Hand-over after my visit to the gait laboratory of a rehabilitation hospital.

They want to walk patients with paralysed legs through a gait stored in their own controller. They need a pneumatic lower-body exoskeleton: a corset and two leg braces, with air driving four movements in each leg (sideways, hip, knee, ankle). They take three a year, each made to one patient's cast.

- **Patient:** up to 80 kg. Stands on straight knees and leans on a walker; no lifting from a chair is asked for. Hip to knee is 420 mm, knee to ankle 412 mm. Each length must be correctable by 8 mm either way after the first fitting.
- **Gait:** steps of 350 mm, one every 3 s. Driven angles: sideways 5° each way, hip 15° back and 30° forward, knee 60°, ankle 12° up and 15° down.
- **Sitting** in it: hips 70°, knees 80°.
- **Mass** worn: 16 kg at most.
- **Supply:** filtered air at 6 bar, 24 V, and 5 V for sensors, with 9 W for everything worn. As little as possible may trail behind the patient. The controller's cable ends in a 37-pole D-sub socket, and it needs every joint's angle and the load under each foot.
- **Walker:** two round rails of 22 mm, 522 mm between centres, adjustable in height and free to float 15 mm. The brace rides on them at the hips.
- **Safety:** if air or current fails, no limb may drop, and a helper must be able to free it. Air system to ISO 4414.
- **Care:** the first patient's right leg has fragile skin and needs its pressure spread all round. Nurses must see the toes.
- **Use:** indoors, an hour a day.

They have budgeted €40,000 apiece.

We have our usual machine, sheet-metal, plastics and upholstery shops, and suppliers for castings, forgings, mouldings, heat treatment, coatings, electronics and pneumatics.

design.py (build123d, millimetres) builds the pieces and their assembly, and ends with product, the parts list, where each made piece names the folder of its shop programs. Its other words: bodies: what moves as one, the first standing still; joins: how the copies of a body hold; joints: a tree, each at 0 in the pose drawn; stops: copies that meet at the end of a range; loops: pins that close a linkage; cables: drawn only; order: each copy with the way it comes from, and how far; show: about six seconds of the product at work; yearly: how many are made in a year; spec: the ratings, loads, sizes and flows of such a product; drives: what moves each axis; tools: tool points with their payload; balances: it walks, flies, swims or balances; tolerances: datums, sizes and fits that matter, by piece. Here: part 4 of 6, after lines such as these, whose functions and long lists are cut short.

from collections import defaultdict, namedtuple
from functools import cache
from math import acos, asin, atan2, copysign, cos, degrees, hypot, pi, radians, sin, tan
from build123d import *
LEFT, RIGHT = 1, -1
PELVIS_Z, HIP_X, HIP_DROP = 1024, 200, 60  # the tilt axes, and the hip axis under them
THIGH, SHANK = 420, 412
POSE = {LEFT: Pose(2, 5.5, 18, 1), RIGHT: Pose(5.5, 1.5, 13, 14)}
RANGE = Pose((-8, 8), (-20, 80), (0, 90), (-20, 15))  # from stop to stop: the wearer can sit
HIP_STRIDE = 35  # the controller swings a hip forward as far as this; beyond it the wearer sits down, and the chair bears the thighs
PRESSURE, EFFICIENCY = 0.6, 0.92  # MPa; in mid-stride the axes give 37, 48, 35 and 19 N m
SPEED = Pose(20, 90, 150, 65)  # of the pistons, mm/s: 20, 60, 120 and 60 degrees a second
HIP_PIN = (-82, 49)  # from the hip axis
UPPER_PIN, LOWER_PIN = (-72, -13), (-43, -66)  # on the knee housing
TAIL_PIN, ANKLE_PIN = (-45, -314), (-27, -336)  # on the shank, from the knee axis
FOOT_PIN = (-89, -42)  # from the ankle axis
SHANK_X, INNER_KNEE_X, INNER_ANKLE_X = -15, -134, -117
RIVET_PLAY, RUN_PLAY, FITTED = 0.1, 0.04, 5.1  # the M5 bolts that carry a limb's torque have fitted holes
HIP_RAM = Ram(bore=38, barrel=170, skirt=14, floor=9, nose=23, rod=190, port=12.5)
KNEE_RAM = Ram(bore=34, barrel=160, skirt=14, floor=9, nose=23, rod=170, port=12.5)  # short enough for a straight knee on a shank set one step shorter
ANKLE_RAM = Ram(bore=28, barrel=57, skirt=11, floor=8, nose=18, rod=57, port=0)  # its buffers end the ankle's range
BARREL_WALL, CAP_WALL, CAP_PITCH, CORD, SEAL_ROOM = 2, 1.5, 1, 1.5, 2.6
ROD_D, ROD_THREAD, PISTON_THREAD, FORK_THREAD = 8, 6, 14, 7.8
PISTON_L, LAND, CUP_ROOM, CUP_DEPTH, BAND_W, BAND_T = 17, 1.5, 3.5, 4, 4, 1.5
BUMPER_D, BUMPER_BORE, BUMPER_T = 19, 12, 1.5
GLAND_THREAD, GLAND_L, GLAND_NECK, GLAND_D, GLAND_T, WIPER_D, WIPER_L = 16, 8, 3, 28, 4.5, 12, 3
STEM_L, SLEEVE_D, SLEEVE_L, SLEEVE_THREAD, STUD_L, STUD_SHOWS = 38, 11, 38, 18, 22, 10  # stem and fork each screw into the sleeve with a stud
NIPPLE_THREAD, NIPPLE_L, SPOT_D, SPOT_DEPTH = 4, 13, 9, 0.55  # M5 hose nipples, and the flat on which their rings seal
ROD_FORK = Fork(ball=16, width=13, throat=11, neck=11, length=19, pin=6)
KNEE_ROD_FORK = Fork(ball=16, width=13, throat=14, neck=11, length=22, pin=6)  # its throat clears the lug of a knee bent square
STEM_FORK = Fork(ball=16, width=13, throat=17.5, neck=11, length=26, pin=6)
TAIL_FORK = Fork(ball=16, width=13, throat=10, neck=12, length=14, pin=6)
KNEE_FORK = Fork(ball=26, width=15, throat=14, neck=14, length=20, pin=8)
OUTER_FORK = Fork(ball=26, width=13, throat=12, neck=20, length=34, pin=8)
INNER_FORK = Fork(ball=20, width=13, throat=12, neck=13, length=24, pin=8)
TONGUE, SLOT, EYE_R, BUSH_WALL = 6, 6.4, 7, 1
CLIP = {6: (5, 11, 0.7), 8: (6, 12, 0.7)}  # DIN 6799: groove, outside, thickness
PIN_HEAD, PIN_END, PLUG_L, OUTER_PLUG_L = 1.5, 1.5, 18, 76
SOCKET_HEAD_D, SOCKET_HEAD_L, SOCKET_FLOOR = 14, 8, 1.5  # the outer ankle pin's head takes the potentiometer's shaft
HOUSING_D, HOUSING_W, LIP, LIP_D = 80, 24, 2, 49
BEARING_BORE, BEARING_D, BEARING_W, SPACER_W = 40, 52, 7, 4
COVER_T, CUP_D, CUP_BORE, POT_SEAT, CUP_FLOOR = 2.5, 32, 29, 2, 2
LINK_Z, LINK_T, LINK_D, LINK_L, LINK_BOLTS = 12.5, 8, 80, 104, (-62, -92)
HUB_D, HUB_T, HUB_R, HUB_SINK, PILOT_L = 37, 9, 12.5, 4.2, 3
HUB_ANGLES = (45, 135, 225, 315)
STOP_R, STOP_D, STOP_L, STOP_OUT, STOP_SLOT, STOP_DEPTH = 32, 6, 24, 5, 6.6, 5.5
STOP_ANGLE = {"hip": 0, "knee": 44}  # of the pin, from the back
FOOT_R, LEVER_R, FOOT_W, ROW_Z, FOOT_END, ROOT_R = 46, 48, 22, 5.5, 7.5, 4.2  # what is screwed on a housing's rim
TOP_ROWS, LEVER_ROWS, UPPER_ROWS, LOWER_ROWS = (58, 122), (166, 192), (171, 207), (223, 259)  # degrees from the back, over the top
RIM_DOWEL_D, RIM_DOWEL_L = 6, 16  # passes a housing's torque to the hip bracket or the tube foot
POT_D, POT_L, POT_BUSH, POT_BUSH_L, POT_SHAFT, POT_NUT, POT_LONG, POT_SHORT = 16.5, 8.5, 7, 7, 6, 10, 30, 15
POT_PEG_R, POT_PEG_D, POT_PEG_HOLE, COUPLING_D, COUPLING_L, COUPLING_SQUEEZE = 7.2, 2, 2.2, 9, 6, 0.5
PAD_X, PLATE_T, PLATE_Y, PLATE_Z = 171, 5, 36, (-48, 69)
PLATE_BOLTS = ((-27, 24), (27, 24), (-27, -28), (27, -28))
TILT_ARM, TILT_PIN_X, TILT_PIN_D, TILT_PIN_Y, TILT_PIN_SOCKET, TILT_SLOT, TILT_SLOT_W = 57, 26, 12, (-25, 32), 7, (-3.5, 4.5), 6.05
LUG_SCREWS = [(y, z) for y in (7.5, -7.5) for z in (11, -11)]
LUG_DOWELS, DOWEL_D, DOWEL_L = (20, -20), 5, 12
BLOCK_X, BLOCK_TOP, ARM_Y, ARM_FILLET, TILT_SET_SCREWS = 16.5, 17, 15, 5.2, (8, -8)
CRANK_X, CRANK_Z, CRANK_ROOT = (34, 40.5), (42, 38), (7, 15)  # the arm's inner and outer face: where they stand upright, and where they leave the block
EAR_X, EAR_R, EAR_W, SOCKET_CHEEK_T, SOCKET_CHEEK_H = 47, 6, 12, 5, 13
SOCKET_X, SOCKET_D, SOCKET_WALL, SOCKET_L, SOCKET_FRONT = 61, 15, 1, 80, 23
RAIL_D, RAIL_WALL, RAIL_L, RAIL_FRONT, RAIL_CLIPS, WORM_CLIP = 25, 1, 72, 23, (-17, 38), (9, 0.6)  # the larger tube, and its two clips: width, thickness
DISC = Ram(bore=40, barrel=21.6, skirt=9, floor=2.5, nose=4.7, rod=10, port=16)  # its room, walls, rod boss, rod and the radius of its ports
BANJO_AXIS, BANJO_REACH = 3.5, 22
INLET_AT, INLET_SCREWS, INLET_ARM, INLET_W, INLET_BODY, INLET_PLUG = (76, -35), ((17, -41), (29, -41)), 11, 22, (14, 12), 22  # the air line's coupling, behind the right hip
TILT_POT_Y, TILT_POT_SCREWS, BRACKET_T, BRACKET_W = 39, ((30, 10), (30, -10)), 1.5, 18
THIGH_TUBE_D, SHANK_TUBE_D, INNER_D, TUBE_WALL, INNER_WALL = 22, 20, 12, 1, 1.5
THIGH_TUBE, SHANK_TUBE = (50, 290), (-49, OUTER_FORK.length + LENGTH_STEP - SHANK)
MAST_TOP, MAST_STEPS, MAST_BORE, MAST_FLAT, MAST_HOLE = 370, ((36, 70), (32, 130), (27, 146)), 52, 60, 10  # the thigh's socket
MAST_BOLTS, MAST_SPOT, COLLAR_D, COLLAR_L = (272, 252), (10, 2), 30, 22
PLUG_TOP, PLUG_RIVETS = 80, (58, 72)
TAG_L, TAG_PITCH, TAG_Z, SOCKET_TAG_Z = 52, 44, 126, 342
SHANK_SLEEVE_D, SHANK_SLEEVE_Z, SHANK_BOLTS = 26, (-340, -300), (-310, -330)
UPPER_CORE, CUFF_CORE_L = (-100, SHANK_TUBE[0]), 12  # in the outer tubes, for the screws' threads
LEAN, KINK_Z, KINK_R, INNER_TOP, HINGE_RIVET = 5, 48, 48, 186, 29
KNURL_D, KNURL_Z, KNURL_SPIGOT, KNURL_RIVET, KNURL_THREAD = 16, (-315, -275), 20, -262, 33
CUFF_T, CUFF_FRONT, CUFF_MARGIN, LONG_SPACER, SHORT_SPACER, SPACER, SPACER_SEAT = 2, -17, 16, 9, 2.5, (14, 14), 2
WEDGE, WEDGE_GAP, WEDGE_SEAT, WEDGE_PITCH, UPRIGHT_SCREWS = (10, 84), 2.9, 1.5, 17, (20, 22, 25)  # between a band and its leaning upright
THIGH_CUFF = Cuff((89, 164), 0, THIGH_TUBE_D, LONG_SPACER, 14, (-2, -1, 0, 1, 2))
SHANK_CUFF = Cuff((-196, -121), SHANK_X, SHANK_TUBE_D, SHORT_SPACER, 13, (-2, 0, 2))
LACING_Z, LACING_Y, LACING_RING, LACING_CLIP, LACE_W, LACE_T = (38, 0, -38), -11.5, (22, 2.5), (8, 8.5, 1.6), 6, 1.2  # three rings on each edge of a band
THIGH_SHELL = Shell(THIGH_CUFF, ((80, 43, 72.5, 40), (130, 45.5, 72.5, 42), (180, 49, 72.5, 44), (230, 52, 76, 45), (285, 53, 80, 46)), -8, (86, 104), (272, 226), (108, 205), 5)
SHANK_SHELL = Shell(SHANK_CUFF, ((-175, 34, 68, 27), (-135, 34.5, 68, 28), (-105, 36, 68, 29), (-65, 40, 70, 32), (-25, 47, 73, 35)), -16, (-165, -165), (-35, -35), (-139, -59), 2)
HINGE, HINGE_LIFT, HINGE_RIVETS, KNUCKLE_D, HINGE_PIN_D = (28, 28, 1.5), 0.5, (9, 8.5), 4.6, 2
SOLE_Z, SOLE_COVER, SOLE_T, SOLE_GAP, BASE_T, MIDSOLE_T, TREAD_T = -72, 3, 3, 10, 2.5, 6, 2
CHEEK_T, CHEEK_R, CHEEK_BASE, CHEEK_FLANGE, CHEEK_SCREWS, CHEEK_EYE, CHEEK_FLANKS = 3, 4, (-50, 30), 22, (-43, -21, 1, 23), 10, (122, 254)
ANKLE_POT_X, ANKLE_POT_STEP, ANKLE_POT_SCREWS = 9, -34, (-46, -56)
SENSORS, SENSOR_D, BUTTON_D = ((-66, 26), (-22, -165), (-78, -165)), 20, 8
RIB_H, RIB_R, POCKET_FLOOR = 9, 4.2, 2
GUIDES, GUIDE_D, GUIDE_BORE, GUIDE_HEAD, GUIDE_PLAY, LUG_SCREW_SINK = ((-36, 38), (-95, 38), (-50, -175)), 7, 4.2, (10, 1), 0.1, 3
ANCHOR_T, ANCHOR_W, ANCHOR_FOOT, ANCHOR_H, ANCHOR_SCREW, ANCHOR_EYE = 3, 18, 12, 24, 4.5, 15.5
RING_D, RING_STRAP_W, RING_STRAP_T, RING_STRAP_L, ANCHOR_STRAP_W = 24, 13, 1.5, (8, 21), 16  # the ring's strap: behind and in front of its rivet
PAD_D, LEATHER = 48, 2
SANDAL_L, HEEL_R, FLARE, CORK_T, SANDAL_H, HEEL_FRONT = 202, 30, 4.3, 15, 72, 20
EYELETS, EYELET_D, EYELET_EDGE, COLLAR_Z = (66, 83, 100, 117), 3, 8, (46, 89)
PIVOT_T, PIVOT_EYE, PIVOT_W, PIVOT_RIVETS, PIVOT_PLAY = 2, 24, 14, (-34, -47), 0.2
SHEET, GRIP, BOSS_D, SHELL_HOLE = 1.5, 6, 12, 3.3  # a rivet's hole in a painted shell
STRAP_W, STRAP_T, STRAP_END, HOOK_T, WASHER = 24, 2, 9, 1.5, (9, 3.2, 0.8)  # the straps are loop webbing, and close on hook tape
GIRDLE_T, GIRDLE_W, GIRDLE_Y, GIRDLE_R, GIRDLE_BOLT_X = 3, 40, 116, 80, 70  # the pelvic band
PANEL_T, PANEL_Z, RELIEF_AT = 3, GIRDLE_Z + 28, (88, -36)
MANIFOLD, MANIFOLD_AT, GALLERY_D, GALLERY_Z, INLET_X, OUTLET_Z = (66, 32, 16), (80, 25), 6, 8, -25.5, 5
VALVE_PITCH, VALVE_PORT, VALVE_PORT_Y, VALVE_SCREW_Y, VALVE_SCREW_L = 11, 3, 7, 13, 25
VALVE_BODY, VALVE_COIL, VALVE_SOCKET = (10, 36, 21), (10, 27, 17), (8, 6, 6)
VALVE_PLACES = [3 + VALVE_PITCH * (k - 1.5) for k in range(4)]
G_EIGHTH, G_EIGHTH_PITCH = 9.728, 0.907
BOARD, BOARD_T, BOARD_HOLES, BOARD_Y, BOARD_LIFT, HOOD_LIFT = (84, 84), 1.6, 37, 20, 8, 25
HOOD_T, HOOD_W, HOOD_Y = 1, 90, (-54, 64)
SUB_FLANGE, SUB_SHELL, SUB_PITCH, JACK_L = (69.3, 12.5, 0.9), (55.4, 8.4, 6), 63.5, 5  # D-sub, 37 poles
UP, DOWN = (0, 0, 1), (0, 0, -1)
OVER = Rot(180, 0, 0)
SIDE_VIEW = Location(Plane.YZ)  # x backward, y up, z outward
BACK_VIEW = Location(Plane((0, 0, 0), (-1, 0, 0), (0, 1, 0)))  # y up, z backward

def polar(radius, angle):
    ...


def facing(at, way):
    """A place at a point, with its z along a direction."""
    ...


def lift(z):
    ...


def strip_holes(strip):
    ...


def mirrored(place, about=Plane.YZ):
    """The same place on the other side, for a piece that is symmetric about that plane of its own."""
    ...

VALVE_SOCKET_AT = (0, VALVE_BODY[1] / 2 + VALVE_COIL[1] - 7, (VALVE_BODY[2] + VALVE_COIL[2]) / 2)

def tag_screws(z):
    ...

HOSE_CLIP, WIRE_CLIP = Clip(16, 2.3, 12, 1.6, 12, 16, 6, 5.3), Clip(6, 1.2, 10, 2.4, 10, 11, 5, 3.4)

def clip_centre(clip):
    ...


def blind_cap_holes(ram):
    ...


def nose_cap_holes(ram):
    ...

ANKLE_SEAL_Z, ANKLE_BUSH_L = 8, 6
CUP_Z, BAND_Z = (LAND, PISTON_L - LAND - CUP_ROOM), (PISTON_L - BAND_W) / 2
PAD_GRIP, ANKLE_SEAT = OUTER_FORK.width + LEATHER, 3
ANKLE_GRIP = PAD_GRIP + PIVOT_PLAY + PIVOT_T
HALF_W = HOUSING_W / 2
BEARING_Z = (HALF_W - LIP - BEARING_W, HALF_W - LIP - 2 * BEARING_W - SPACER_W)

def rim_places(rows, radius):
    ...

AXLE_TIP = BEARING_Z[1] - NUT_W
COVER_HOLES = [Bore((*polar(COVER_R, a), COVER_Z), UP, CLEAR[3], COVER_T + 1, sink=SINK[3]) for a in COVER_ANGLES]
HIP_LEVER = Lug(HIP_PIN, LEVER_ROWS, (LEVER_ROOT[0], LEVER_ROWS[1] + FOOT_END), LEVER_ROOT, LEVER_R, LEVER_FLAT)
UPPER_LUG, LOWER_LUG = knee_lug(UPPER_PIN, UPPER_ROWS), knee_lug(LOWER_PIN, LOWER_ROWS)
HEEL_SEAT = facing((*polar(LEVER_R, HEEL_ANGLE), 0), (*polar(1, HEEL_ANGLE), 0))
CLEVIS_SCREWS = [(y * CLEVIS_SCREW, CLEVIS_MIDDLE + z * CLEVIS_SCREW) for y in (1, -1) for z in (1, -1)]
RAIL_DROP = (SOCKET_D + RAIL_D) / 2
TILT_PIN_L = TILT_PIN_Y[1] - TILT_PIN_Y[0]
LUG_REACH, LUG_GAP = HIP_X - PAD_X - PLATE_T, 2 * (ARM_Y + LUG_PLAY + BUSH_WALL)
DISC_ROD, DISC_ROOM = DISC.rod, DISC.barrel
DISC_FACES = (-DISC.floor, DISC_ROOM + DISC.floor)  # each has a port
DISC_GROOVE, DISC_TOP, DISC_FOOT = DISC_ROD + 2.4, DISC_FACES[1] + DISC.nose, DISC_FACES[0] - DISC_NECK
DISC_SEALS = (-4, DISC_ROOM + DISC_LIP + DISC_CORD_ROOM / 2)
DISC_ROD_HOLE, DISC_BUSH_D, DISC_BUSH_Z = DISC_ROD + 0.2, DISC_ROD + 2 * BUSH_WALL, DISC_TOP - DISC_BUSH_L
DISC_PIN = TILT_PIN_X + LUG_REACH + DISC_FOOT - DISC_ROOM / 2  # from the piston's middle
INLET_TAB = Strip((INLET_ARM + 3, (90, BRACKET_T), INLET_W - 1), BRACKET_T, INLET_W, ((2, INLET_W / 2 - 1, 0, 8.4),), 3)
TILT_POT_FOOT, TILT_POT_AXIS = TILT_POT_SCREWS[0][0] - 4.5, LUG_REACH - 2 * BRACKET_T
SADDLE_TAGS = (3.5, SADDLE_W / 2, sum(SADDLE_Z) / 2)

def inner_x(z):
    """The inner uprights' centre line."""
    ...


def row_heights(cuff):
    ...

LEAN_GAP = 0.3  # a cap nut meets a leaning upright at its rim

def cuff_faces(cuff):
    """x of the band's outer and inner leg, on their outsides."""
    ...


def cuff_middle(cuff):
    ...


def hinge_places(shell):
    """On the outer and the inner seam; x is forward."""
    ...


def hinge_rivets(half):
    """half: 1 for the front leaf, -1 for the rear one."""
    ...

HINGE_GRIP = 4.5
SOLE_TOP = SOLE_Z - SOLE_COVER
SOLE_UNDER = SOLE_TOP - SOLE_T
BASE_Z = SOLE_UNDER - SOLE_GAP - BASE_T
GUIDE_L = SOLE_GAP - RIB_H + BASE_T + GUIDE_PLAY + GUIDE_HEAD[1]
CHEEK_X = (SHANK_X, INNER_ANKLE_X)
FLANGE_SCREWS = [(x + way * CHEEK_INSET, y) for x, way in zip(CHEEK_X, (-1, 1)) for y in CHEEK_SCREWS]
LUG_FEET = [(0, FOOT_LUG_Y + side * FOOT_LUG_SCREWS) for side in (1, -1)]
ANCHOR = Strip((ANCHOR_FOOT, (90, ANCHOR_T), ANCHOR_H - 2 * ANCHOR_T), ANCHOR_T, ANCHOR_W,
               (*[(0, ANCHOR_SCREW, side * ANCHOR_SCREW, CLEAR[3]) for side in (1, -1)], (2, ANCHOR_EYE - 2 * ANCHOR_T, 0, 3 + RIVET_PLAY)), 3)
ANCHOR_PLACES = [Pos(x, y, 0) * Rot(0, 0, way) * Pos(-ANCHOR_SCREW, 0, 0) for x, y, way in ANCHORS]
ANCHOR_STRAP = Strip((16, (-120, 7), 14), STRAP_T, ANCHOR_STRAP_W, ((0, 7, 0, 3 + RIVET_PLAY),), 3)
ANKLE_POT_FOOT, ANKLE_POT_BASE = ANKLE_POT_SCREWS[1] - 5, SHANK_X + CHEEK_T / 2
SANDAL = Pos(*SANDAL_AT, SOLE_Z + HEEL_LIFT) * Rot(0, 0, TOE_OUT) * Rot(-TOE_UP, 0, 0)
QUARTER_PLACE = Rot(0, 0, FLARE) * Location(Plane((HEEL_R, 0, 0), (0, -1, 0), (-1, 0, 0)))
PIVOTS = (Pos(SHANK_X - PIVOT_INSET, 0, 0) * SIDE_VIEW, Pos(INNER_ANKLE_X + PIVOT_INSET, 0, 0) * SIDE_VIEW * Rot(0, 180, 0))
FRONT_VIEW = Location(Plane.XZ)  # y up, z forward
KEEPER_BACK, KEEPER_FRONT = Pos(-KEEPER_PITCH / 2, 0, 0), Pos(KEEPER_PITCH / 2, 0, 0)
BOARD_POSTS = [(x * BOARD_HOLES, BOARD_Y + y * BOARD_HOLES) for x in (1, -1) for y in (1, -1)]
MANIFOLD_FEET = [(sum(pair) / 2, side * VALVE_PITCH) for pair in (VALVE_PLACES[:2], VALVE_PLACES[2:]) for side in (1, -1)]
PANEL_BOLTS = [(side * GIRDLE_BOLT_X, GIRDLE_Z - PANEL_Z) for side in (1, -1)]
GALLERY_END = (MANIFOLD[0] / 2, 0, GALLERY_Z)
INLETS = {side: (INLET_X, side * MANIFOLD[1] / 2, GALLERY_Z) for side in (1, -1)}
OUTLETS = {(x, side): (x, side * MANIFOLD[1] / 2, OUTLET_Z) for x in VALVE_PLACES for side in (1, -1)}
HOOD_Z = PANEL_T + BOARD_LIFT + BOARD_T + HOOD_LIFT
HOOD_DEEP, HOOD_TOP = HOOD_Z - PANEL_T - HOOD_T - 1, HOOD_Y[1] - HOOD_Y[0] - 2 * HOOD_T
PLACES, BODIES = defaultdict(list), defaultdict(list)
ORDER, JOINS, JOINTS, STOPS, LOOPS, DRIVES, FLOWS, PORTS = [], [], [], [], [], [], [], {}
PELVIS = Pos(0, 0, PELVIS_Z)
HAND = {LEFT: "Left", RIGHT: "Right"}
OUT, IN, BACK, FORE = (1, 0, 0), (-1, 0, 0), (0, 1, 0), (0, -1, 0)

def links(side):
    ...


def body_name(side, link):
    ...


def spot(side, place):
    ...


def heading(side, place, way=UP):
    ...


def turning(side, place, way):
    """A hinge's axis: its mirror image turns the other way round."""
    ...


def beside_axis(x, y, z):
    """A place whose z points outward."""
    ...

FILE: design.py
class Bench:
    """A group of pieces that is put together aside."""

    def __init__(self, name, side=LEFT, link="corset", steps=None):
        self.name, self.side, self.link, self.steps = body_name(side, name), side, link, [] if steps is None else steps

    def enter(self, kind, place, link=None, about=Plane.YZ):
        kind = kind.format(hand=HAND[self.side], other=HAND[-self.side])
        PLACES[kind].append(place if self.side == LEFT else mirrored(place, about))
        copy = f"{kind}-{len(PLACES[kind])}"
        BODIES[body_name(self.side, link or self.link)].append(copy)
        return copy

    def step(self, copies, place, way, travel):
        """way: where they come from, in the place's own axes, or the word for what is formed in place."""
        if isinstance(way, str):
            move = {"in_place": way}
        else:
            move = {"from": heading(self.side, place, way), "travel": travel} if self.steps else {}
        if len(move) == 2 and copies[0].rsplit("-", 1)[0] == self.steps[-1]["put"][0].rsplit("-", 1)[0] and move.items() <= self.steps[-1].items():
            self.steps[-1]["put"] += copies
        else:
            self.steps.append({"put": copies, **move})

    def put(self, kind, *places, way=UP, travel=40, link=None, about=Plane.YZ, **joins):
        """joins: glue, press and the like, each with the copy that it is joined to."""
        for place in places:
            copy = self.enter(kind, place, link, about)
            self.step([copy], place, way, travel)
            JOINS.extend([copy, other, how] for how, others in joins.items() for other in ([others] if isinstance(others, str) else others))
        return copy

    def take(self, group, place, way, travel):
        ORDER.append({"group": group.name, "steps": group.steps})
        self.step(["@" + group.name], place, way, travel)

    def hinge(self, name, on, moves, place, way, swing=None):
        JOINTS.append({"name": body_name(self.side, name), "type": "hinge", "on": body_name(self.side, on), "moves": body_name(self.side, moves),
                       "at": spot(self.side, place), "axis": turning(self.side, place, way), **({"range": swing} if swing else {})})

    def port(self, name, link, place):
        """Where a hose or wire ends; z points along it."""
        PORTS[self.side, name] = link, place


def swing(side, axis):
    return [end - getattr(POSE[side], axis) for end in getattr(RANGE, axis)]


def fit_pin(bench, kind, place, d, grip, link, **joins):
    """place: under the head."""
    pin = bench.put(kind, place, travel=grip + 8, link=link, **joins)
    bench.put(f"E-clip {CLIP[d][0]}", place * lift(-grip - 0.125 - CLIP[d][2]), way=IN, travel=12, link=link)
    return pin


def fit_nipple(bench, name, place):
    bench.put("Hose nipple", place, travel=10)
    bench.port(name, bench.link, place * lift(NIPPLE_L))


def airway(side, port, room, bore):
    """From just inside a nipple's mouth to the room that it feeds."""
    FLOWS.append({"of": "air", "bar": 10 * PRESSURE, "in": spot(side, PORTS[side, port][1] * lift(-1)), "out": spot(side, room), "bore": bore})


def fit_pot(bench, name, place, panel, length, turns_with):
    """place: the panel's back. Returns the shaft."""
    body, shaft = bench.enter(f"{length} pot body", place), bench.enter(f"{length} pot shaft", place, turns_with)
    bench.step([body, shaft], place, DOWN, 40)
    bench.put("Pot nut", place * lift(panel))
    bench.port(name, bench.link, place * lift(-POT_L - 3) * OVER)
    return shaft


def fit_tags(bench, name, place, screws):
    bench.put("Tag strip", place)
    bench.put(screws, *[place * Pos(0, y, 2) for y in tag_screws(0)], travel=10)
    bench.port(name, bench.link, place * lift(7))


# ---------------------------------------------------------------- cylinders
# where the blind cap's and the nose cap's ports look, from outward
PORT_ANGLES = {(LEFT, "hip"): (0, 50), (LEFT, "knee"): (45, -45), (LEFT, "ankle"): (35, 35),
               (RIGHT, "hip"): (0, -50), (RIGHT, "knee"): (-45, 25), (RIGHT, "ankle"): (35, 35)}
STEM_END = STEM_FORK.length + 2 * STUD_SHOWS + SLEEVE_L + STEM_L


def span(fixed, turned_pin, angle):
    """From a pin on one link back to a pin on the link before, both from their common axis."""
    return Vector(fixed) - Vector(turned_pin).rotate(Axis.Z, angle)


def pin_distance(axis, angle):
    """Between a cylinder's two pins; for the flat cylinder, from the tilt axis out to its one pin."""
    if axis == "tilt":
        return TILT_PIN_X / cos(radians(angle)) - TILT_ARM * tan(radians(angle))
    if axis == "hip":
        return span(HIP_PIN, (UPPER_PIN[0], UPPER_PIN[1] - THIGH), -angle).length
    if axis == "knee":
        return span(LOWER_PIN, TAIL_PIN, angle).length
    return span((ANKLE_PIN[0], ANKLE_PIN[1] + SHANK), FOOT_PIN, -angle).length


def stroke(side, axis, angle):
    return round(pin_distance(axis, angle) - pin_distance(axis, getattr(POSE[side], axis)), 2)


def slide(side, axis, on, moves, place):
    """A drive's range is the controller's."""
    driven = RANGE._replace(hip=(RANGE.hip[0], HIP_STRIDE))
    JOINTS.append({"name": body_name(side, f"{axis} stroke"), "type": "slide", "on": body_name(side, on), "moves": body_name(side, moves), "at": spot(side, place),
                   "axis": heading(side, place), "range": sorted(stroke(side, axis, angle) for angle in getattr(driven, axis))})


def fit_cylinder(leg, axis, ram, tail, eye):
    """tail, eye: (link, its place, the pin on it). Threadlocker holds piston, stem and forks, and seals the threads through piston and blind cap.
    The rod's fork is tightened while the barrel is still open, against a pin spanner in the piston."""
    side, name, barrel_link, rod_link = leg.side, axis.capitalize(), f"{axis} barrel", f"{axis} rod"
    start, end = (frame * Pos(0, *pin) for _, frame, pin in (tail, eye))
    reach = end.position - start.position
    base = Location(Plane(start.position, Plane(start).x_dir, reach))
    bottom = (STEM_END if ram is HIP_RAM else TAIL_FORK.length) + ram.floor
    floor, nose = (base * lift(z) * Rot(0, 0, clock) for z, clock in zip((bottom, bottom + ram.barrel), PORT_ANGLES[side, axis]))
    fork_kind, fork = ("Knee rod fork", KNEE_ROD_FORK) if ram is KNEE_RAM else ("Rod fork", ROD_FORK)
    back = reach.length - fork.length - ram.rod - PISTON_L
    piston_place = base * lift(back)

    bench = Bench(f"{axis} cylinder", side, rod_link)
    rod = bench.put(f"{name} rod", piston_place * lift(PISTON_L))
    piston = bench.put(f"{name} piston", piston_place, way=DOWN, glue=rod)
    bench.put(f"Cup seal {ram.bore}", piston_place * lift(CUP_Z[0] + CUP_ROOM) * OVER, piston_place * lift(CUP_Z[1]), way="opened")
    bench.put(f"Wear band {ram.bore}", piston_place * lift(BAND_Z + 0.05), way="opened")
    bench.put("Bumper", piston_place * lift(PISTON_L), travel=ram.rod + 10, glue=piston)
    bench.link = barrel_link
    barrel = bench.put(f"{name} barrel", floor, way=DOWN, travel=ram.barrel + 10)
    head, foot = (Bench(f"{axis} {end_name}", side, barrel_link) for end_name in ("nose", "blind end"))
    cap = head.put(f"{name} nose cap", nose, about=Plane.XZ)
    head.put(f"Cap O-ring {ram.bore}", nose * lift(-SEAL_ROOM / 2), way="opened")
    if ram is ANKLE_RAM:
        head.put("Rod O-ring", nose * lift(ANKLE_SEAL_Z + 1), way="opened")
        head.put("Bush 8", nose * lift(ram.nose - ANKLE_BUSH_L), press=cap)
    else:
        gland = nose * lift(ram.nose - GLAND_L)
        head.put("Rod seal", gland * OVER, way=DOWN)
        head.put("Wiper", gland * lift(GLAND_L + GLAND_NECK + GLAND_T - WIPER_L), press=head.put("Gland", gland))
    hole = nose_cap_holes(ram)[0]
    fit_nipple(head, f"{axis} nose", nose * facing(hole.at, OUT))
    bench.take(head, nose, UP, ram.rod + 30)
    bench.put(fork_kind, base * lift(reach.length), link=rod_link, glue=rod)
    bench.put("Bumper", piston_place * OVER, travel=ram.barrel, link=rod_link, glue=piston)
    blind = foot.put(f"{name} blind cap", floor, about=Plane.XZ)
    foot.put(f"Cap O-ring {ram.bore}", floor * lift(SEAL_ROOM / 2), way="opened")
    bench.take(foot, floor, DOWN, 40)
    hole = blind_cap_holes(ram)[0]
    fit_nipple(bench, f"{axis} blind", floor * facing(hole.at, -Vector(hole.along)))
    for end_name, cap_place, way in (("blind", floor, 1), ("nose", nose, -1)):
        airway(side, f"{axis} {end_name}", cap_place * Pos(ram.bore / 2 - 2, 0, way * BUMPER_T), 1.5)
    if ram is HIP_RAM:
        sleeve = base * lift(STEM_FORK.length + STUD_SHOWS)
        bench.put("Stem", base * lift(STEM_END) * OVER, glue=blind)
        bench.put("Thin nut M6", sleeve * lift(SLEEVE_L), way=DOWN)
        bench.put("Stem sleeve", sleeve, way=DOWN)
        end_fork = Bench("stem fork", side, barrel_link)
        end_fork.put("Stem fork", base * OVER)
        end_fork.put("Thin nut M6", sleeve * OVER, way=DOWN)
        bench.take(end_fork, base, DOWN, 40)
    else:
        bench.put("Tail fork", base * OVER, glue=blind)

    leg.take(bench, base, BACK if ram is HIP_RAM else FORE, 70)
    for place, link in ((start, barrel_link), (end, rod_link)):
        fit_pin(leg, "Fork pin", place * beside_axis(ROD_FORK.width / 2, 0, 0) * Rot(0, 0, 180 * (link == rod_link)), ROD_FORK.pin, ROD_FORK.width, link)
    leg.hinge(f"{axis} cylinder", tail[0], barrel_link, start, OUT)
    slide(side, axis, barrel_link, rod_link, piston_place)
    LOOPS.append({"between": [body_name(side, rod_link), body_name(side, eye[0])], "at": spot(side, end), "axis": turning(side, end, OUT)})
    drive(side, axis, thrust(ram.bore, ROD_D), thrust(ram.bore), barrel, piston)


def thrust(bore, rod=0):
    return round(PRESSURE * EFFICIENCY * pi / 4 * (bore ** 2 - rod ** 2))


def drive(side, axis, weaker, stronger, *by):
    """A cylinder is rated by its weaker stroke, with its stronger one as the peak"""
    DRIVES.append({"joint": body_name(side, f"{axis} stroke"), "by": list(by), "rated": weaker, "peak": stronger, "speed": getattr(SPEED, axis)})


# ---------------------------------------------------------------- hip and knee
def fit_lug(bench, kind, lug, place):
    eye = Bench(kind.lower(), bench.side, bench.link)
    eye.put("Bush 6", place * Pos(*lug.pin, -TONGUE / 2), press=eye.put(kind, place, about=Plane.XY))
    bench.take(eye, place, (*polar(1, sum(lug.foot) / 2), 0), 40)
    bench.put("Rim screw" if lug.radius == FOOT_R else "Lever screw", *[place * screw_place for screw_place in rim_places(lug.rows, lug.radius)], travel=20)


def fit_joint(side, axis, upper, lower, fixed, moving):
    """fixed, moving: the side views of the two links, about the axis."""
    name, bench = axis.capitalize(), Bench(f"{axis} joint", side, upper)
    housing = bench.put(f"{{hand}} {axis} housing", fixed)
    stop = bench.put("Stop pin", fixed * Pos(*polar(STOP_R, STOP_ANGLE[axis]), HALF_W + STOP_OUT - STOP_L), press=housing)
    bench.put("Rim dowel", fixed * facing((0, (HOUSING_D - RIM_DOWEL_L) / 2, 0), (0, 1, 0)), travel=15, press=housing)
    inner_rings, bearing = [], "Hip bearing" if axis == "hip" else "Bearing"
    for z in BEARING_Z:
        rings = [bench.enter(f"{bearing} outer ring", fixed * lift(z)), bench.enter(f"{bearing} inner ring", moving * lift(z), lower)]
        bench.step(rings, fixed, DOWN, 40)
        if not inner_rings:
            bench.put("Bearing spacer", fixed * lift(z - SPACER_W), way=DOWN)
            bench.put("Inner spacer", moving * lift(z - SPACER_W), way=DOWN, link=lower)
        JOINS.append([rings[0], housing, "press"])
        inner_rings.append(rings[1])
    axle = bench.put("Axle", moving, link=lower, press=inner_rings)
    bench.put("Axle nut", moving * lift(AXLE_TIP), way=DOWN, link=lower, glue=axle)
    cover = Bench(f"{axis} cover", side, upper)
    cover.put("Housing cover", fixed)
    shaft = fit_pot(cover, f"{axis} pot", fixed * lift(POT_SEAT), CUP_FLOOR, "Long", lower)
    bench.take(cover, fixed, DOWN, 50)
    bench.put("Cover screw", *[fixed * Pos(hole.at) * OVER for hole in COVER_HOLES], travel=15)
    link = bench.put(f"{name} link plate", moving * lift(LINK_Z), link=lower)
    hub = moving * lift(LINK_Z + LINK_T)
    cap = Bench(f"{axis} hub", side, lower)
    JOINS.append([cap.put("Pot coupling", hub * lift(HUB_T - COUPLING_L), travel=12, press=cap.put("Hub cap", hub)), shaft, "press"])
    bench.take(cap, hub, UP, 40)
    bench.put("Hub screw", *[hub * Pos(*polar(HUB_R, angle), HUB_T - HUB_SINK) for angle in HUB_ANGLES], link=lower)
    bench.hinge(axis, upper, lower, fixed, DOWN if axis == "hip" else UP, swing(side, axis))
    STOPS.extend({"joint": body_name(side, axis), "at": end, "between": [link, stop]} for end in swing(side, axis))
    return bench


def fit_link_bolts(leg, axis, moving, kind, link):
    """The lower one holds a clip for the hoses."""
    upper, lower = (moving * Pos(0, y, LINK_Z + LINK_T) for y in LINK_BOLTS)
    leg.put("Hose clip", lower, link=link, about=Plane.XZ)
    leg.put(kind, upper, lower * lift(HOSE_CLIP.legs), travel=55, link=link)
    leg.port(f"{axis} clip", link, lower * facing(clip_centre(HOSE_CLIP), FORE))


# ---------------------------------------------------------------- tilt
def fit_inlet(leg, plate_place):
    bench, place = Bench("inlet", leg.side), PELVIS * Location(Plane((PAD_X + PLATE_T + BRACKET_T, *INLET_AT), DOWN, IN))
    coupling = place * strip_holes(INLET_TAB)[0] * Rot(0, 0, -50)
    bench.put("Inlet bracket", place, about=Plane.XZ)
    bench.put("Inlet coupling", coupling, way=DOWN, travel=15, about=Plane.XZ)
    bench.put("Thin nut M8", coupling * lift(BRACKET_T), travel=10)
    bench.port("inlet", "corset", coupling * facing((INLET_BODY[0] + 6, 0, -INLET_BODY[1] / 2), OUT))
    leg.take(bench, plate_place, (1, 0, 0), 60)
    leg.put("Small screw", *[plate_place * Pos(y, z, PLATE_T + BRACKET_T) for y, z in INLET_SCREWS], travel=10)


def fit_socket(bench, hip):
    """The welded socket is riveted to the bracket's ear; the larger tube is clipped under it."""
    socket, grip = Bench("walker socket", bench.side, "hip"), EAR_W + 2 * SOCKET_CHEEK_T
    small = socket.put("Walker socket", hip * Pos(SOCKET_X, -SOCKET_FRONT, TILT_ARM) * BACK_VIEW)
    socket.put("Socket cheek", *[hip * Pos(EAR_X, y, TILT_ARM) * FRONT_VIEW for y in (-EAR_W / 2, grip / 2)], way=IN, travel=15, about=Plane.XZ, weld=small)
    bench.take(socket, hip, OUT, 30)
    fit_rivets(bench, 4, grip, hip * Pos(EAR_X, -grip / 2, TILT_ARM) * FRONT_VIEW)
    large = bench.put("Walker tube", hip * Pos(SOCKET_X, -RAIL_FRONT, TILT_ARM - RAIL_DROP) * BACK_VIEW, travel=RAIL_L)
    for y in RAIL_CLIPS:
        bench.put("Worm clip", hip * Pos(SOCKET_X, y, TILT_ARM) * FRONT_VIEW, way=UP if y < 0 else DOWN, travel=30, about=Plane.XY, clamp=[small, large])


def fit_tilt(leg, hip):
    side, pin_x = leg.side, pin_distance("tilt", POSE[leg.side].tilt)
    plate_place, pivot = PELVIS * beside_axis(PAD_X, 0, 0), PELVIS * Pos(HIP_X, 0, 0)
    disc = plate_place * Pos(0, TILT_ARM, PLATE_T - DISC_FOOT)
    piston_place = pivot * beside_axis(pin_x - DISC_PIN, 0, TILT_ARM)
    bench = Bench("flat cylinder", side)
    body = bench.put("Tilt cylinder body", disc)
    bench.put("Tilt rod O-ring", disc * lift(DISC_SEALS[1]), way="opened")
    bench.put("Bush 10", disc * lift(DISC_BUSH_Z), travel=10, press=body)
    plunger = Bench("tilt plunger", side, "tilt piston")
    piston = plunger.put("Tilt piston", piston_place)
    plunger.put("Tilt piston O-ring", piston_place, way="opened")
    bench.take(plunger, disc, DOWN, 70)
    lid = Bench("tilt lid", side)
    lid_copy = lid.put("Tilt cylinder lid", disc, glue=body)
    lid.put("Tilt rod O-ring", disc * lift(DISC_SEALS[0]), way="opened")
    lid.put("Tilt lid O-ring", disc * lift(SEAL_ROOM / 2), way="opened")
    bench.take(lid, disc, DOWN, 50)
    bench.put("Side plate", plate_place, way=DOWN, glue=lid_copy)
    for name, z, turn, room in zip(("tilt lid", "tilt body"), DISC_FACES, (Rot(0, 180, 90), Rot()), (1.5, DISC_ROOM - 1.5)):
        banjo = disc * Pos(0, DISC.port, z) * turn
        bench.put("Banjo nipple", banjo, travel=10)
        bench.port(name, "corset", banjo * facing((0, BANJO_REACH, BANJO_AXIS), BACK))
        airway(side, name, disc * Pos(0, -DISC.port, room), 1.2)
    fork, lug_place = Bench("tilt lug", side), pivot * Rot(90, 0, 0)
    lug = fork.put("Tilt lug", lug_place, about=Plane.XY)
    fork.put("Tilt bush", *[ear * lift(-LUG_GAP / 2) for ear in (lug_place, lug_place * OVER)], travel=10, press=lug)
    fork.put("Tilt dowel", *[plate_place * Pos(y, 0, DOWEL_L) * OVER for y in LUG_DOWELS], travel=15, press=lug)
    bench.take(fork, plate_place, UP, 40)
    bench.put("Tilt lug screw", *[plate_place * Pos(y, z, 0) * OVER for y, z in LUG_SCREWS], travel=20)
    leg.take(bench, plate_place, UP, 40)
    bolts = [plate_place * Pos(y, z, PLATE_T) for y, z in PLATE_BOLTS]
    leg.put("Girdle bolt", *bolts[:2], travel=20)
    leg.put("Corset bolt", *bolts[2:], travel=20)
    if side == RIGHT:
        fit_inlet(leg, plate_place)

    bench = Bench("hip bracket", side, "hip")
    bench.put("Hip bracket", hip, about=Plane.XZ)
    bench.put("Clevis block", hip, way=IN, travel=20, about=Plane.XZ)
    bench.put("Clevis screw", *[hip * beside_axis(CRANK_X[1], y, z) for y, z in CLEVIS_SCREWS], travel=15)
    fit_socket(bench, hip)
    fixed = hip * beside_axis(0, 0, -HIP_DROP)
    joint = fit_joint(side, "hip", "hip", "thigh", fixed, fixed * Rot(0, 0, -POSE[side].hip))
    bench.take(joint, hip, DOWN, 40)
    bench.put("Rim screw", *[fixed * place for place in rim_places(TOP_ROWS, FOOT_R)], travel=16)
    fit_lug(bench, "Hip lever", HIP_LEVER, fixed)
    bench.put("Heel screw", fixed * HEEL_SEAT, travel=50)
    leg.take(bench, pivot, OUT, 60)
    pin = hip * Pos(0, TILT_PIN_Y[0], 0) * BACK_VIEW
    pin_copy = leg.put("Tilt pin", pin, travel=TILT_PIN_L + 2, link="hip")
    leg.put("Long set screw", *[hip * beside_axis((TILT_PIN_D - RUN_PLAY) / 2 + 10, y, 0) for y in TILT_SET_SCREWS], travel=15, link="hip")
    coupling = leg.put("Pot coupling", pin * lift(TILT_PIN_L - TILT_PIN_SOCKET), travel=12, link="hip", press=pin_copy)
    drive_pin = pivot * Location(Plane((pin_x, -ARM_Y, TILT_ARM), DOWN, FORE))
    fit_pin(leg, "Tilt drive pin", drive_pin, ROD_FORK.pin, 2 * ARM_Y, "tilt piston")
    bench = Bench("tilt pot", side)
    bench.put("Tilt pot bracket", plate_place * Pos(TILT_POT_FOOT, 0, PLATE_T), about=Plane.XZ)
    shaft = fit_pot(bench, "tilt pot", pivot * Location(Plane((0, TILT_POT_Y + BRACKET_T, 0), UP, FORE)), BRACKET_T, "Short", "hip")
    JOINS.append([coupling, shaft, "press"])
    leg.take(bench, pivot, BACK, 20)
    leg.put("Small screw", *[plate_place * Pos(y, z, PLATE_T + BRACKET_T) for y, z in TILT_POT_SCREWS], travel=10)

    leg.hinge("tilt", "corset", "hip", pivot, FORE, swing(side, "tilt"))
    slide(side, "tilt", "corset", "tilt piston", piston_place)
    LOOPS.append({"between": [body_name(side, "hip"), body_name(side, "tilt piston")], "type": "slot", "at": spot(side, drive_pin * lift(-ARM_Y)),
                  "axis": turning(side, pivot, FORE), "along": heading(side, hip)})
    drive(side, "tilt", thrust(DISC.bore, DISC_ROD), thrust(DISC.bore, DISC_ROD), body, piston)


# ---------------------------------------------------------------- thigh and shank
def rivet_kind(size, grip):
    return f"Rivet {size} x {grip:.1f}".removesuffix(".0")


def fit_rivets(bench, size, grip, *places, **joins):
    """Each place is under the head that shows."""
    bench.put(rivet_kind(size, grip), *places, travel=grip + 6, **joins)


def fit_cores(bench, name, cuff, frame, tube_copy):
    """From the tube's top, the lower one first."""
    top = (THIGH_TUBE if cuff is THIGH_CUFF else SHANK_TUBE[::-1])[1]
    for z in cuff.screws:
        bench.put(f"{name} core", frame * Pos(cuff.tube_x, 0, z), travel=top - z + CUFF_CORE_L, about=Plane.XZ, glue=tube_copy)


def fit_cuff(bench, name, cuff, frame):
    """The band is screwed from inside: over spacers to the outer tube's cores, and over a wedge to the inner upright, where cap nuts lock the screws.
    Returns the lacing rings, in pairs from the top, and the upright."""
    (outer, inner), middle = cuff_faces(cuff), sum(cuff.screws) / 2
    bench.put("Long spacer" if cuff.spacer == LONG_SPACER else "Short spacer", *[frame * Pos(outer, 0, z) for z in cuff.screws], way=IN, travel=20, about=Plane.XZ)
    band, rings = Bench(f"{name.lower()} band", bench.side, bench.link), []
    band.put(f"{name} band", frame * Location(Plane((outer, CUFF_FRONT, middle), BACK, IN)), about=Plane.XZ)
    for z in LACING_Z:
        clips = [frame * Location(Plane((x, LACING_Y, middle + z), FORE, way)) for x, way in ((outer, OUT), (inner, IN))]
        rings.append([band.put("Lacing ring", clip, travel=10, about=Plane.XZ) for clip in clips])
        fit_rivets(band, 3, CUFF_T + LACING_CLIP[2], *[clip * lift(LACING_CLIP[2]) for clip in clips])
    bench.take(band, frame, IN, 40)
    bench.put(f"{name} band screw", *[frame * beside_axis(outer - CUFF_T, 0, z) * OVER for z in cuff.screws], travel=25)
    bench.put("Wedge", frame * beside_axis(inner, 0, middle) * Rot(0, 180, 0), travel=20)
    upright = bench.put(f"{name} upright", frame, way=IN, about=Plane.XZ)
    nuts = [(inner_x(z) - INNER_D / 2 - LEAN_GAP, 0, z) for z in row_heights(cuff)]
    for x, _, z in nuts:
        length = min(length for length in UPRIGHT_SCREWS if length > inner + CUFF_T - x + 1)
        bench.put(f"Upright screw {length}", frame * beside_axis(inner + CUFF_T, 0, z), travel=30)
    bench.put("Cap nut", *[frame * beside_axis(*nut) * OVER for nut in nuts], travel=10)
    return rings, upright


def fit_shell(bench, name, shell, frame, rings):
    """Two padded halves on four riveted hinges. With the inner hinges' pins drawn, the front half swings open; two laces tie the cuff into its band."""
    place, cuff, halves = frame * Pos(cuff_middle(shell.cuff), shell.y, 0), Bench(f"{name.lower()} cuff", bench.side, bench.link), []
    for part, way in (("", FORE), (" rear", BACK)):
        padded = Bench(f"{name.lower()}{part} shell", bench.side, bench.link)
        halves.append(padded.put(f"{name}{part} shell", place))
        padded.put(f"{name}{part} pad", place, way=-Vector(way), travel=80, glue=halves[-1])
        cuff.take(padded, place, way, 30)
    for hinge in hinge_places(shell):
        cuff.step([cuff.enter(f"Hinge {leaf} leaf", place * hinge, about=Plane.XZ) for leaf in ("front", "rear")], place * hinge, UP, 15)
        fit_rivets(cuff, 3, HINGE_GRIP, *[place * hinge * rivet * lift(HINGE[2]) for half in (1, -1) for rivet in hinge_rivets(half)])
    bench.take(cuff, frame, FORE, 130)
    for level, pair in zip(("upper", "lower"), rings):
        bench.put(f"{name} {level} lace", place, way="tied", tie=[*halves, *pair])


def fit_thigh(leg, thigh):
    """The plugs of the tube foot and of the inner hinge are set in retaining compound before they are riveted, so that they do not rock in their tubes"""
    bench = Bench("thigh frame", leg.side, "thigh")
    tube_copy = bench.put("Thigh tube", thigh, about=Plane.XZ)
    fit_cores(bench, "Thigh", THIGH_CUFF, thigh, tube_copy)
    bench.put("Tube foot", thigh * SIDE_VIEW, way=FORE, about=Plane.XY, glue=tube_copy)
    fit_rivets(bench, 4, THIGH_TUBE_D, *[thigh * beside_axis(THIGH_TUBE_D / 2, 0, z) for z in PLUG_RIVETS])
    rings, upright = fit_cuff(bench, "Thigh", THIGH_CUFF, thigh)
    bench.put("Knee fork", thigh * Pos(INNER_KNEE_X, 0, 0) * OVER, glue=upright)
    fit_rivets(bench, 3, INNER_D, thigh * beside_axis(INNER_KNEE_X + INNER_D / 2, 0, HINGE_RIVET))
    collar = thigh * lift(MAST_TOP - MAST_STEPS[-1][1] - COLLAR_L)
    bench.put("Thigh collar", collar, travel=100)
    bench.put("Thigh socket", thigh, travel=80, about=Plane.XZ)
    bench.put("Socket bolt", *[thigh * beside_axis(MAST_STEPS[1][0] / 2 - MAST_SPOT[1], 0, z) for z in MAST_BOLTS])
    bench.put("Short set screw", collar * facing((0, THIGH_TUBE_D / 2 + 4, COLLAR_L / 2), BACK), travel=10)
    fit_tags(bench, "socket tags", thigh * Pos(0, -MAST_STEPS[0][0] / 2, SOCKET_TAG_Z) * FRONT_VIEW, "Small screw")
    fit_tags(bench, "thigh tags", thigh * beside_axis(THIGH_TUBE_D / 2, 0, TAG_Z), "Tag screw")
    fixed = thigh * SIDE_VIEW
    joint = fit_joint(leg.side, "knee", "thigh", "shank", fixed, fixed * Rot(0, 0, POSE[leg.side].knee))
    fit_lug(joint, "Upper knee lug", UPPER_LUG, fixed)
    fit_lug(joint, "Lower knee lug", LOWER_LUG, fixed)
    bench.take(joint, thigh, DOWN, 40)
    bench.put("Rim screw", *[fixed * place for place in rim_places(TOP_ROWS, FOOT_R)], travel=16)
    if leg.side == RIGHT:
        fit_shell(bench, "Thigh", THIGH_SHELL, thigh, rings)
    leg.take(bench, thigh, DOWN, 70)
    fit_link_bolts(leg, "hip", thigh * beside_axis(0, 0, THIGH), "Link screw", "thigh")


def fit_shank(leg, shank):
    """Sleeve, lug and outer fork slide on the tube together, so that the ankle's linkage stays as it is when the length is set."""
    bench, outer, inner = Bench("shank frame", leg.side, "shank"), shank * Pos(SHANK_X, 0, 0), shank * Pos(INNER_ANKLE_X, 0, 0)
    tube_copy = bench.put("Shank tube", outer, about=Plane.XZ)
    fit_cores(bench, "Shank", SHANK_CUFF, shank, tube_copy)
    bench.put("Upper core", outer, travel=60, about=Plane.XZ, glue=tube_copy)
    bench.put("Shank sleeve", outer, way=DOWN, travel=90, about=Plane.XZ)
    outer_fork = bench.put("Outer ankle fork", outer * lift(-SHANK) * OVER, travel=OUTER_PLUG_L, about=Plane.XZ)
    lug = bench.put("Shank lug", shank * SIDE_VIEW, about=Plane.XY)
    bench.put("Bush 6", *[shank * beside_axis(-TONGUE / 2, *pin) for pin in (TAIL_PIN, ANKLE_PIN)], press=lug)
    bench.put("Sleeve bolt", *[shank * beside_axis(TONGUE / 2, 0, z) for z in SHANK_BOLTS], travel=45)
    rings, upright = fit_cuff(bench, "Shank", SHANK_CUFF, shank)
    hinge = shank * Pos(INNER_KNEE_X, 0, 0)
    bench.put("Bush 8", hinge * beside_axis(-TONGUE / 2, 0, 0), press=bench.put("Knee tongue", hinge, glue=upright))
    fit_rivets(bench, 3, INNER_D, hinge * beside_axis(INNER_D / 2, 0, -HINGE_RIVET))
    bench.put("Knurled sleeve", inner, way=DOWN)
    fit_rivets(bench, 3, INNER_D, inner * beside_axis(INNER_D / 2, 0, KNURL_RIVET))
    strut = Bench("inner rod", leg.side, "shank")
    rod = strut.put("Inner rod", inner * lift(INNER_FORK.length - SHANK))
    inner_fork = strut.put("Inner ankle fork", inner * lift(-SHANK) * OVER, glue=rod)
    strut.put("Thin nut M8", inner * lift(KNURL_Z[0]) * OVER, way=DOWN)
    bench.take(strut, inner, DOWN, 40)
    pins = outer * beside_axis(OUTER_FORK.width / 2, 0, -SHANK), inner * beside_axis(-INNER_FORK.width / 2, 0, -SHANK) * OVER
    for pin, fork in zip(pins, (outer_fork, inner_fork)):
        bench.put("Ankle pad", pin * lift(-PAD_GRIP), way=DOWN, travel=15, glue=fork)
    if leg.side == RIGHT:
        fit_shell(bench, "Shank", SHANK_SHELL, shank, rings)
    bench.put("Saddle", shank, way=OUT, about=Plane.XZ)
    x, half, z = SADDLE_TAGS
    fit_tags(bench, "shank tags", shank * Pos(x, -half, z) * FRONT_VIEW, "Small screw")
    leg.take(bench, shank, DOWN, 70)
    fit_link_bolts(leg, "knee", shank * SIDE_VIEW, "Saddle bolt", "shank")
    fit_pin(leg, "Hinge pin", hinge * Rot(-POSE[leg.side].knee, 0, 0) * beside_axis(KNEE_FORK.width / 2, 0, 0), KNEE_FORK.pin, KNEE_FORK.width, "thigh")
    return pins, outer_fork


# ---------------------------------------------------------------- foot
def round_heel(radius, ahead, z):
    """Where a strip starts that runs round the heel."""
    return Rot(0, 0, -FLARE) * Location(Plane((-radius, -ahead, z), BACK, OUT))

def fit_sandal(side, foot):
    """The shoe is a piece of its own: it stands on its heel shell, and hangs on the ankle's pins by its side pivots. The wearer's forefoot is tied down with the sole's tapes."""
    shoe, sandal = Bench("shoe", side, "foot"), foot * SANDAL
    bed = shoe.put("Footbed", sandal * lift(LEATHER))
    shoe.put("Insole", sandal * lift(LEATHER + CORK_T), glue=bed)
    outsole, quarters = shoe.put("Outsole", sandal, way=DOWN, glue=bed), []
    for hand, place in (("{hand}", QUARTER_PLACE), ("{other}", mirrored(QUARTER_PLACE))):
        quarters.append(shoe.put(f"{hand} quarter", sandal * place, way=DOWN, glue=bed))
        for edge in ("toe", "throat"):
            shoe.put(f"{hand} {edge} binding", sandal * place, way="wound", glue=quarters[-1])
    shoe.put("Sandal collar", sandal * round_heel(HEEL_R - LEATHER, HEEL_FRONT, sum(COLLAR_Z) / 2), way=BACK, travel=60, about=Plane.XZ, sew=quarters)
    bench = Bench("sandal", side, "foot")
    shell = bench.put("{hand} heel shell", foot)
    for pivot in PIVOTS:
        bench.put("Side pivot", foot * pivot, travel=10)
        fit_rivets(bench, 3, GRIP, *[foot * pivot * Pos(0, z, PIVOT_T) for z in PIVOT_RIVETS])
    bench.take(shoe, sandal, FORE, 130)
    JOINS.extend([piece, shell, "glue"] for piece in (outsole, *quarters))
    return bench


def fit_anchors(bench, foot):
    """Each edge of the sole has a ring on a riveted strap, and a riveted end of webbing."""
    for k, place in enumerate(ANCHOR_PLACES):
        place, anchor = foot * lift(SOLE_TOP) * place, Bench(f"anchor {k + 1}", bench.side, "foot")
        eye = place * strip_holes(ANCHOR)[2] * OVER  # on the anchor's outer face, x up
        copy = anchor.put("Strap anchor", place, about=Plane.XZ)
        if k < 2:
            forward, loop = eye * Rot(0, 0, 90 if k == 0 else -90) * lift(-ANCHOR_T / 2), Bench(f"ring {k + 1}", bench.side, "foot")
            loop.put("Strap ring", forward * Pos(RING_STRAP_L[1] + RING_D / 2 - ANCHOR_T - 1.2, 0, 0))
            loop.put("Ring strap", forward * Pos(-RING_STRAP_L[0], 0, -ANCHOR_T / 2 - RING_STRAP_T), way="threaded", about=Plane.XZ)
            anchor.take(loop, forward, OUT, 30)
            fit_rivets(anchor, 3, ANCHOR_T + 2 * RING_STRAP_T, eye * lift(RING_STRAP_T))
        else:
            anchor.put("Anchor strap", eye * Pos(-ANCHOR_STRAP.holes[0][1], 0, STRAP_T) * OVER, way=DOWN, travel=10, about=Plane.XZ)
            washer = anchor.put("Wide washer", eye * lift(STRAP_T), travel=5)
            fit_rivets(anchor, 3, ANCHOR_T + STRAP_T + WASHER[2], eye * lift(-ANCHOR_T) * OVER, stake=[copy, washer])
        bench.take(anchor, place, UP, 30)
        bench.put("Small screw", *[place * hole * lift(ANCHOR_T) for hole in strip_holes(ANCHOR)[:2]], travel=10)


def fit_foot(leg, foot, pins, outer_fork):
    side, bench, (outer_pin, inner_pin) = leg.side, Bench("sole", leg.side, "foot"), pins

    def layer(kind, z, thickness, way, **joins):
        return bench.put(kind, foot * lift(z), way=way, about=Plane.XY.offset(thickness / 2), **joins)

    sole = bench.put("{hand} sole plate", foot * lift(SOLE_UNDER))
    cheek, middle = Location(Plane((SHANK_X + CHEEK_T / 2, 0, 0), DOWN, IN)), sum(CHEEK_X) / 2
    for hand, place, way in (("{hand}", cheek, OUT), ("{other}", Pos(middle, 0, 0) * mirrored(Pos(-middle, 0, 0) * cheek), IN)):
        plate_copy = bench.put(f"{hand} ankle plate", foot * place, way=way, travel=100)
        bench.put("Bush 8", foot * place * lift((CHEEK_T - TONGUE) / 2), way=DOWN, travel=10, press=plate_copy)
    bench.put("Small screw", *[foot * Pos(x, y, SOLE_UNDER - CHEEK_T) * OVER for x, y in FLANGE_SCREWS], travel=10)
    lug = foot * beside_axis(0, *FOOT_PIN)
    bench.put("Bush 6", lug * lift(-TONGUE / 2), press=bench.put("Foot lug", lug, way=BACK, about=Plane.XY))
    bench.put("Foot lug screw", *[foot * Pos(x, y, SOLE_UNDER - RIB_H + LUG_SCREW_SINK) * OVER for x, y in LUG_FEET], travel=20)
    layer("Sole foam", BASE_Z + BASE_T, SOLE_GAP, DOWN, glue=sole)
    scales, sensors = Bench("sensors", side, "foot"), [foot * Pos(x, y, BASE_Z + BASE_T) for x, y in SENSORS]
    base = scales.put("Base plate", foot * lift(BASE_Z), about=Plane.XY.offset(BASE_T / 2))
    scales.put("Force sensor", *sensors)
    scales.put("Sensor screw", *[sensor * lift(-BASE_T) * OVER for sensor in sensors], travel=15)
    bench.take(scales, foot, DOWN, 40)
    guides = [foot * Pos(x, y, SOLE_UNDER - RIB_H - GUIDE_L) for x, y in GUIDES]
    bench.put("Sole guide", *guides, way=DOWN, travel=10)
    bench.put("Short bolt", *[guide * OVER for guide in guides], travel=15)
    layer("Tread", BASE_Z - MIDSOLE_T - TREAD_T, TREAD_T, DOWN, glue=layer("Midsole", BASE_Z - MIDSOLE_T, MIDSOLE_T, DOWN, glue=base))
    layer("Sole cover", SOLE_TOP, SOLE_COVER, UP, glue=sole)
    fit_anchors(bench, foot)
    bench.take(fit_sandal(side, foot), foot, UP, 110)

    leg.take(bench, outer_pin, FORE, 50)
    fit_pin(leg, "Inner ankle pin", inner_pin, INNER_FORK.pin, ANKLE_GRIP, "shank")
    pin = fit_pin(leg, "Ankle pin", outer_pin, OUTER_FORK.pin, ANKLE_GRIP, "shank", press=outer_fork)
    coupling = leg.put("Pot coupling", outer_pin * lift(SOCKET_FLOOR), travel=12, link="shank", press=pin)
    bench, bracket = Bench("ankle pot", side, "foot"), foot * Location(Plane((ANKLE_POT_BASE, 0, ANKLE_POT_FOOT), UP, OUT))
    bench.put("Ankle pot bracket", bracket, about=Plane.XZ)
    JOINS.append([coupling, fit_pot(bench, "ankle pot", foot * beside_axis(ANKLE_POT_X, 0, 0) * OVER, BRACKET_T, "Short", "shank"), "press"])
    leg.take(bench, foot, OUT, 30)
    leg.put("Bracket screw", *[foot * beside_axis(ANKLE_POT_BASE + BRACKET_T, 0, z) for z in ANKLE_POT_SCREWS], travel=10, link="foot")
    leg.hinge("ankle", "shank", "foot", foot, IN, swing(side, "ankle"))


def fit_leg(side, steps):
    leg, (hip, thigh, shank, foot) = Bench("leg", side, steps=steps), links(side)
    fit_tilt(leg, hip)
    fit_thigh(leg, thigh)
    fit_foot(leg, foot, *fit_shank(leg, shank))
    fit_cylinder(leg, "ankle", ANKLE_RAM, ("foot", foot, FOOT_PIN), ("shank", shank, ANKLE_PIN))
    fit_cylinder(leg, "knee", KNEE_RAM, ("shank", shank, TAIL_PIN), ("thigh", thigh, LOWER_PIN))
    fit_cylinder(leg, "hip", HIP_RAM, ("hip", hip * lift(-HIP_DROP), HIP_PIN), ("thigh", thigh, UPPER_PIN))


# ---------------------------------------------------------------- corset and valve pack
PACK = PELVIS * Pos(0, GIRDLE_Y + GIRDLE_T, PANEL_Z) * BACK_VIEW
BOARD_PLACE = PACK * Pos(0, BOARD_Y, PANEL_T + BOARD_LIFT)
VALVES = {"ankle": ("nose", "blind"), "knee": ("nose", "blind"), "hip": ("blind", "nose"), "tilt": ("lid", "body")}  # outward; what the upper and the lower outlet feed
SUPPLY_NIPPLE, CHECK_VALVE = (G_EIGHTH, 13, 6, 20, 4), (G_EIGHTH, 13, 6, 32, 4)


def fit_manifold(side, manifold):
    """Threadlocker seals the plug at the gallery's end."""
    bench = Bench("manifold", side)
    bench.put("Manifold", manifold, about=Plane.XZ)
    bench.put("Screw plug", manifold * facing(GALLERY_END, OUT), travel=12)
    top, bottom = (manifold * Location(Plane(INLETS[way], OUT, (0, way, 0))) for way in (-1, 1))
    bench.put("Supply nipple", top, travel=10)
    bench.port("gallery", "corset", top * lift(SUPPLY_NIPPLE[3]))
    bench.put("Check valve" if side == LEFT else "Vent screw", bottom, travel=10)
    bench.port("supply", "corset", bottom * lift(CHECK_VALVE[3]))
    for (axis, rooms), x in zip(VALVES.items(), VALVE_PLACES):
        for room, way in zip(rooms, (-1, 1)):
            fit_nipple(bench, f"{axis} {room} valve", manifold * Location(Plane(OUTLETS[x, way], OUT, (0, way, 0))))
    valves = [manifold * Pos(x, 0, MANIFOLD[2]) * Rot(0, 0, 180) for x in VALVE_PLACES]
    bench.put("Valve", *valves, travel=20)
    bench.put("Valve screw", *[valve * Pos(0, way * VALVE_SCREW_Y, VALVE_BODY[2]) for valve in valves for way in (1, -1)], travel=30)
    for axis, valve in zip(VALVES, valves):
        bench.port(f"{axis} coils", "corset", valve * Pos(VALVE_SOCKET_AT) * lift(VALVE_SOCKET[2]))
    return bench


def fit_valve_pack(corset):
    steps = []
    bench = Bench("valve pack", steps=steps)
    bench.put("Valve panel", PACK)
    for side in (LEFT, RIGHT):
        half, manifold = Bench("valves", side, steps=steps), PACK * Pos(-MANIFOLD_AT[0], MANIFOLD_AT[1], PANEL_T) * Rot(0, 0, 180)
        half.take(fit_manifold(side, manifold), PACK, UP, 40)
        half.put("Cover screw", *[manifold * Pos(x, y, -PANEL_T) * OVER for x, y in MANIFOLD_FEET], travel=15)
        relief = PACK * Pos(-RELIEF_AT[0], RELIEF_AT[1], PANEL_T) * Rot(0, 0, -90)
        half.put("Wire clip", relief, travel=15, about=Plane.XZ)
        half.put("Bracket screw", relief * lift(WIRE_CLIP.legs), travel=15)
        half.port("relief", "corset", relief * facing(clip_centre(WIRE_CLIP), FORE))
    posts = [PACK * Pos(x, y, PANEL_T) for x, y in BOARD_POSTS]
    bench.put("Short standoff", *posts, travel=10)
    bench.put("Driver board", BOARD_PLACE)
    bench.put("Long standoff", *[post * lift(BOARD_LIFT + BOARD_T) for post in posts], travel=10)
    hood, place = Bench("hood"), PACK * Location(Plane((0, HOOD_Y[0], PANEL_T + 1), UP, FORE))
    socket = place * Pos(HOOD_DEEP / 2, 0, 0)
    ears = [socket * Pos(0, side * SUB_PITCH / 2, 0) for side in (1, -1)]
    hood.put("Hood", place)
    hood.put("Connector", socket, way=DOWN, travel=15)
    hood.put("Jack post", *[ear * lift(HOOD_T) for ear in ears], travel=10)
    hood.put("Nut M3", *[ear * lift(-SUB_FLANGE[2]) * OVER for ear in ears], travel=10)
    hood.port("connector", "corset", socket * lift(-8) * OVER)
    bench.take(hood, PACK, UP, 50)
    bench.put("Small screw", *[PACK * Pos(x, y, HOOD_Z + HOOD_T) for x, y in BOARD_POSTS], travel=10)
    corset.take(bench, PACK, UP, 40)
    corset.put("Corset bolt", *[PACK * Pos(x, y, PANEL_T) for x, y in PANEL_BOLTS], travel=20)


def fit_strap(half, name, strap_place, keeper_place, shell, way=UP, travel=30):
    """The strap's end is riveted between its keeper and a wide washer; the keeper is then riveted to its shell."""
    bench, eye = Bench(name.lower(), half.side), keeper_place * KEEPER_FRONT
    bench.put(name, strap_place, about=Plane.XZ)
    keeper = bench.put("Keeper", keeper_place, travel=15, about=Plane.XZ)
    washer = bench.put("Wide washer", eye * lift(-STRAP_T - WASHER[2]), way=DOWN, travel=10)
    fit_rivets(bench, 3, SHEET + STRAP_T + WASHER[2], eye * lift(SHEET), stake=[keeper, washer])
    half.take(bench, keeper_place, way, travel)
    fit_rivets(half, 3, GRIP, keeper_place * KEEPER_BACK * lift(SHEET), stake=[keeper, shell])
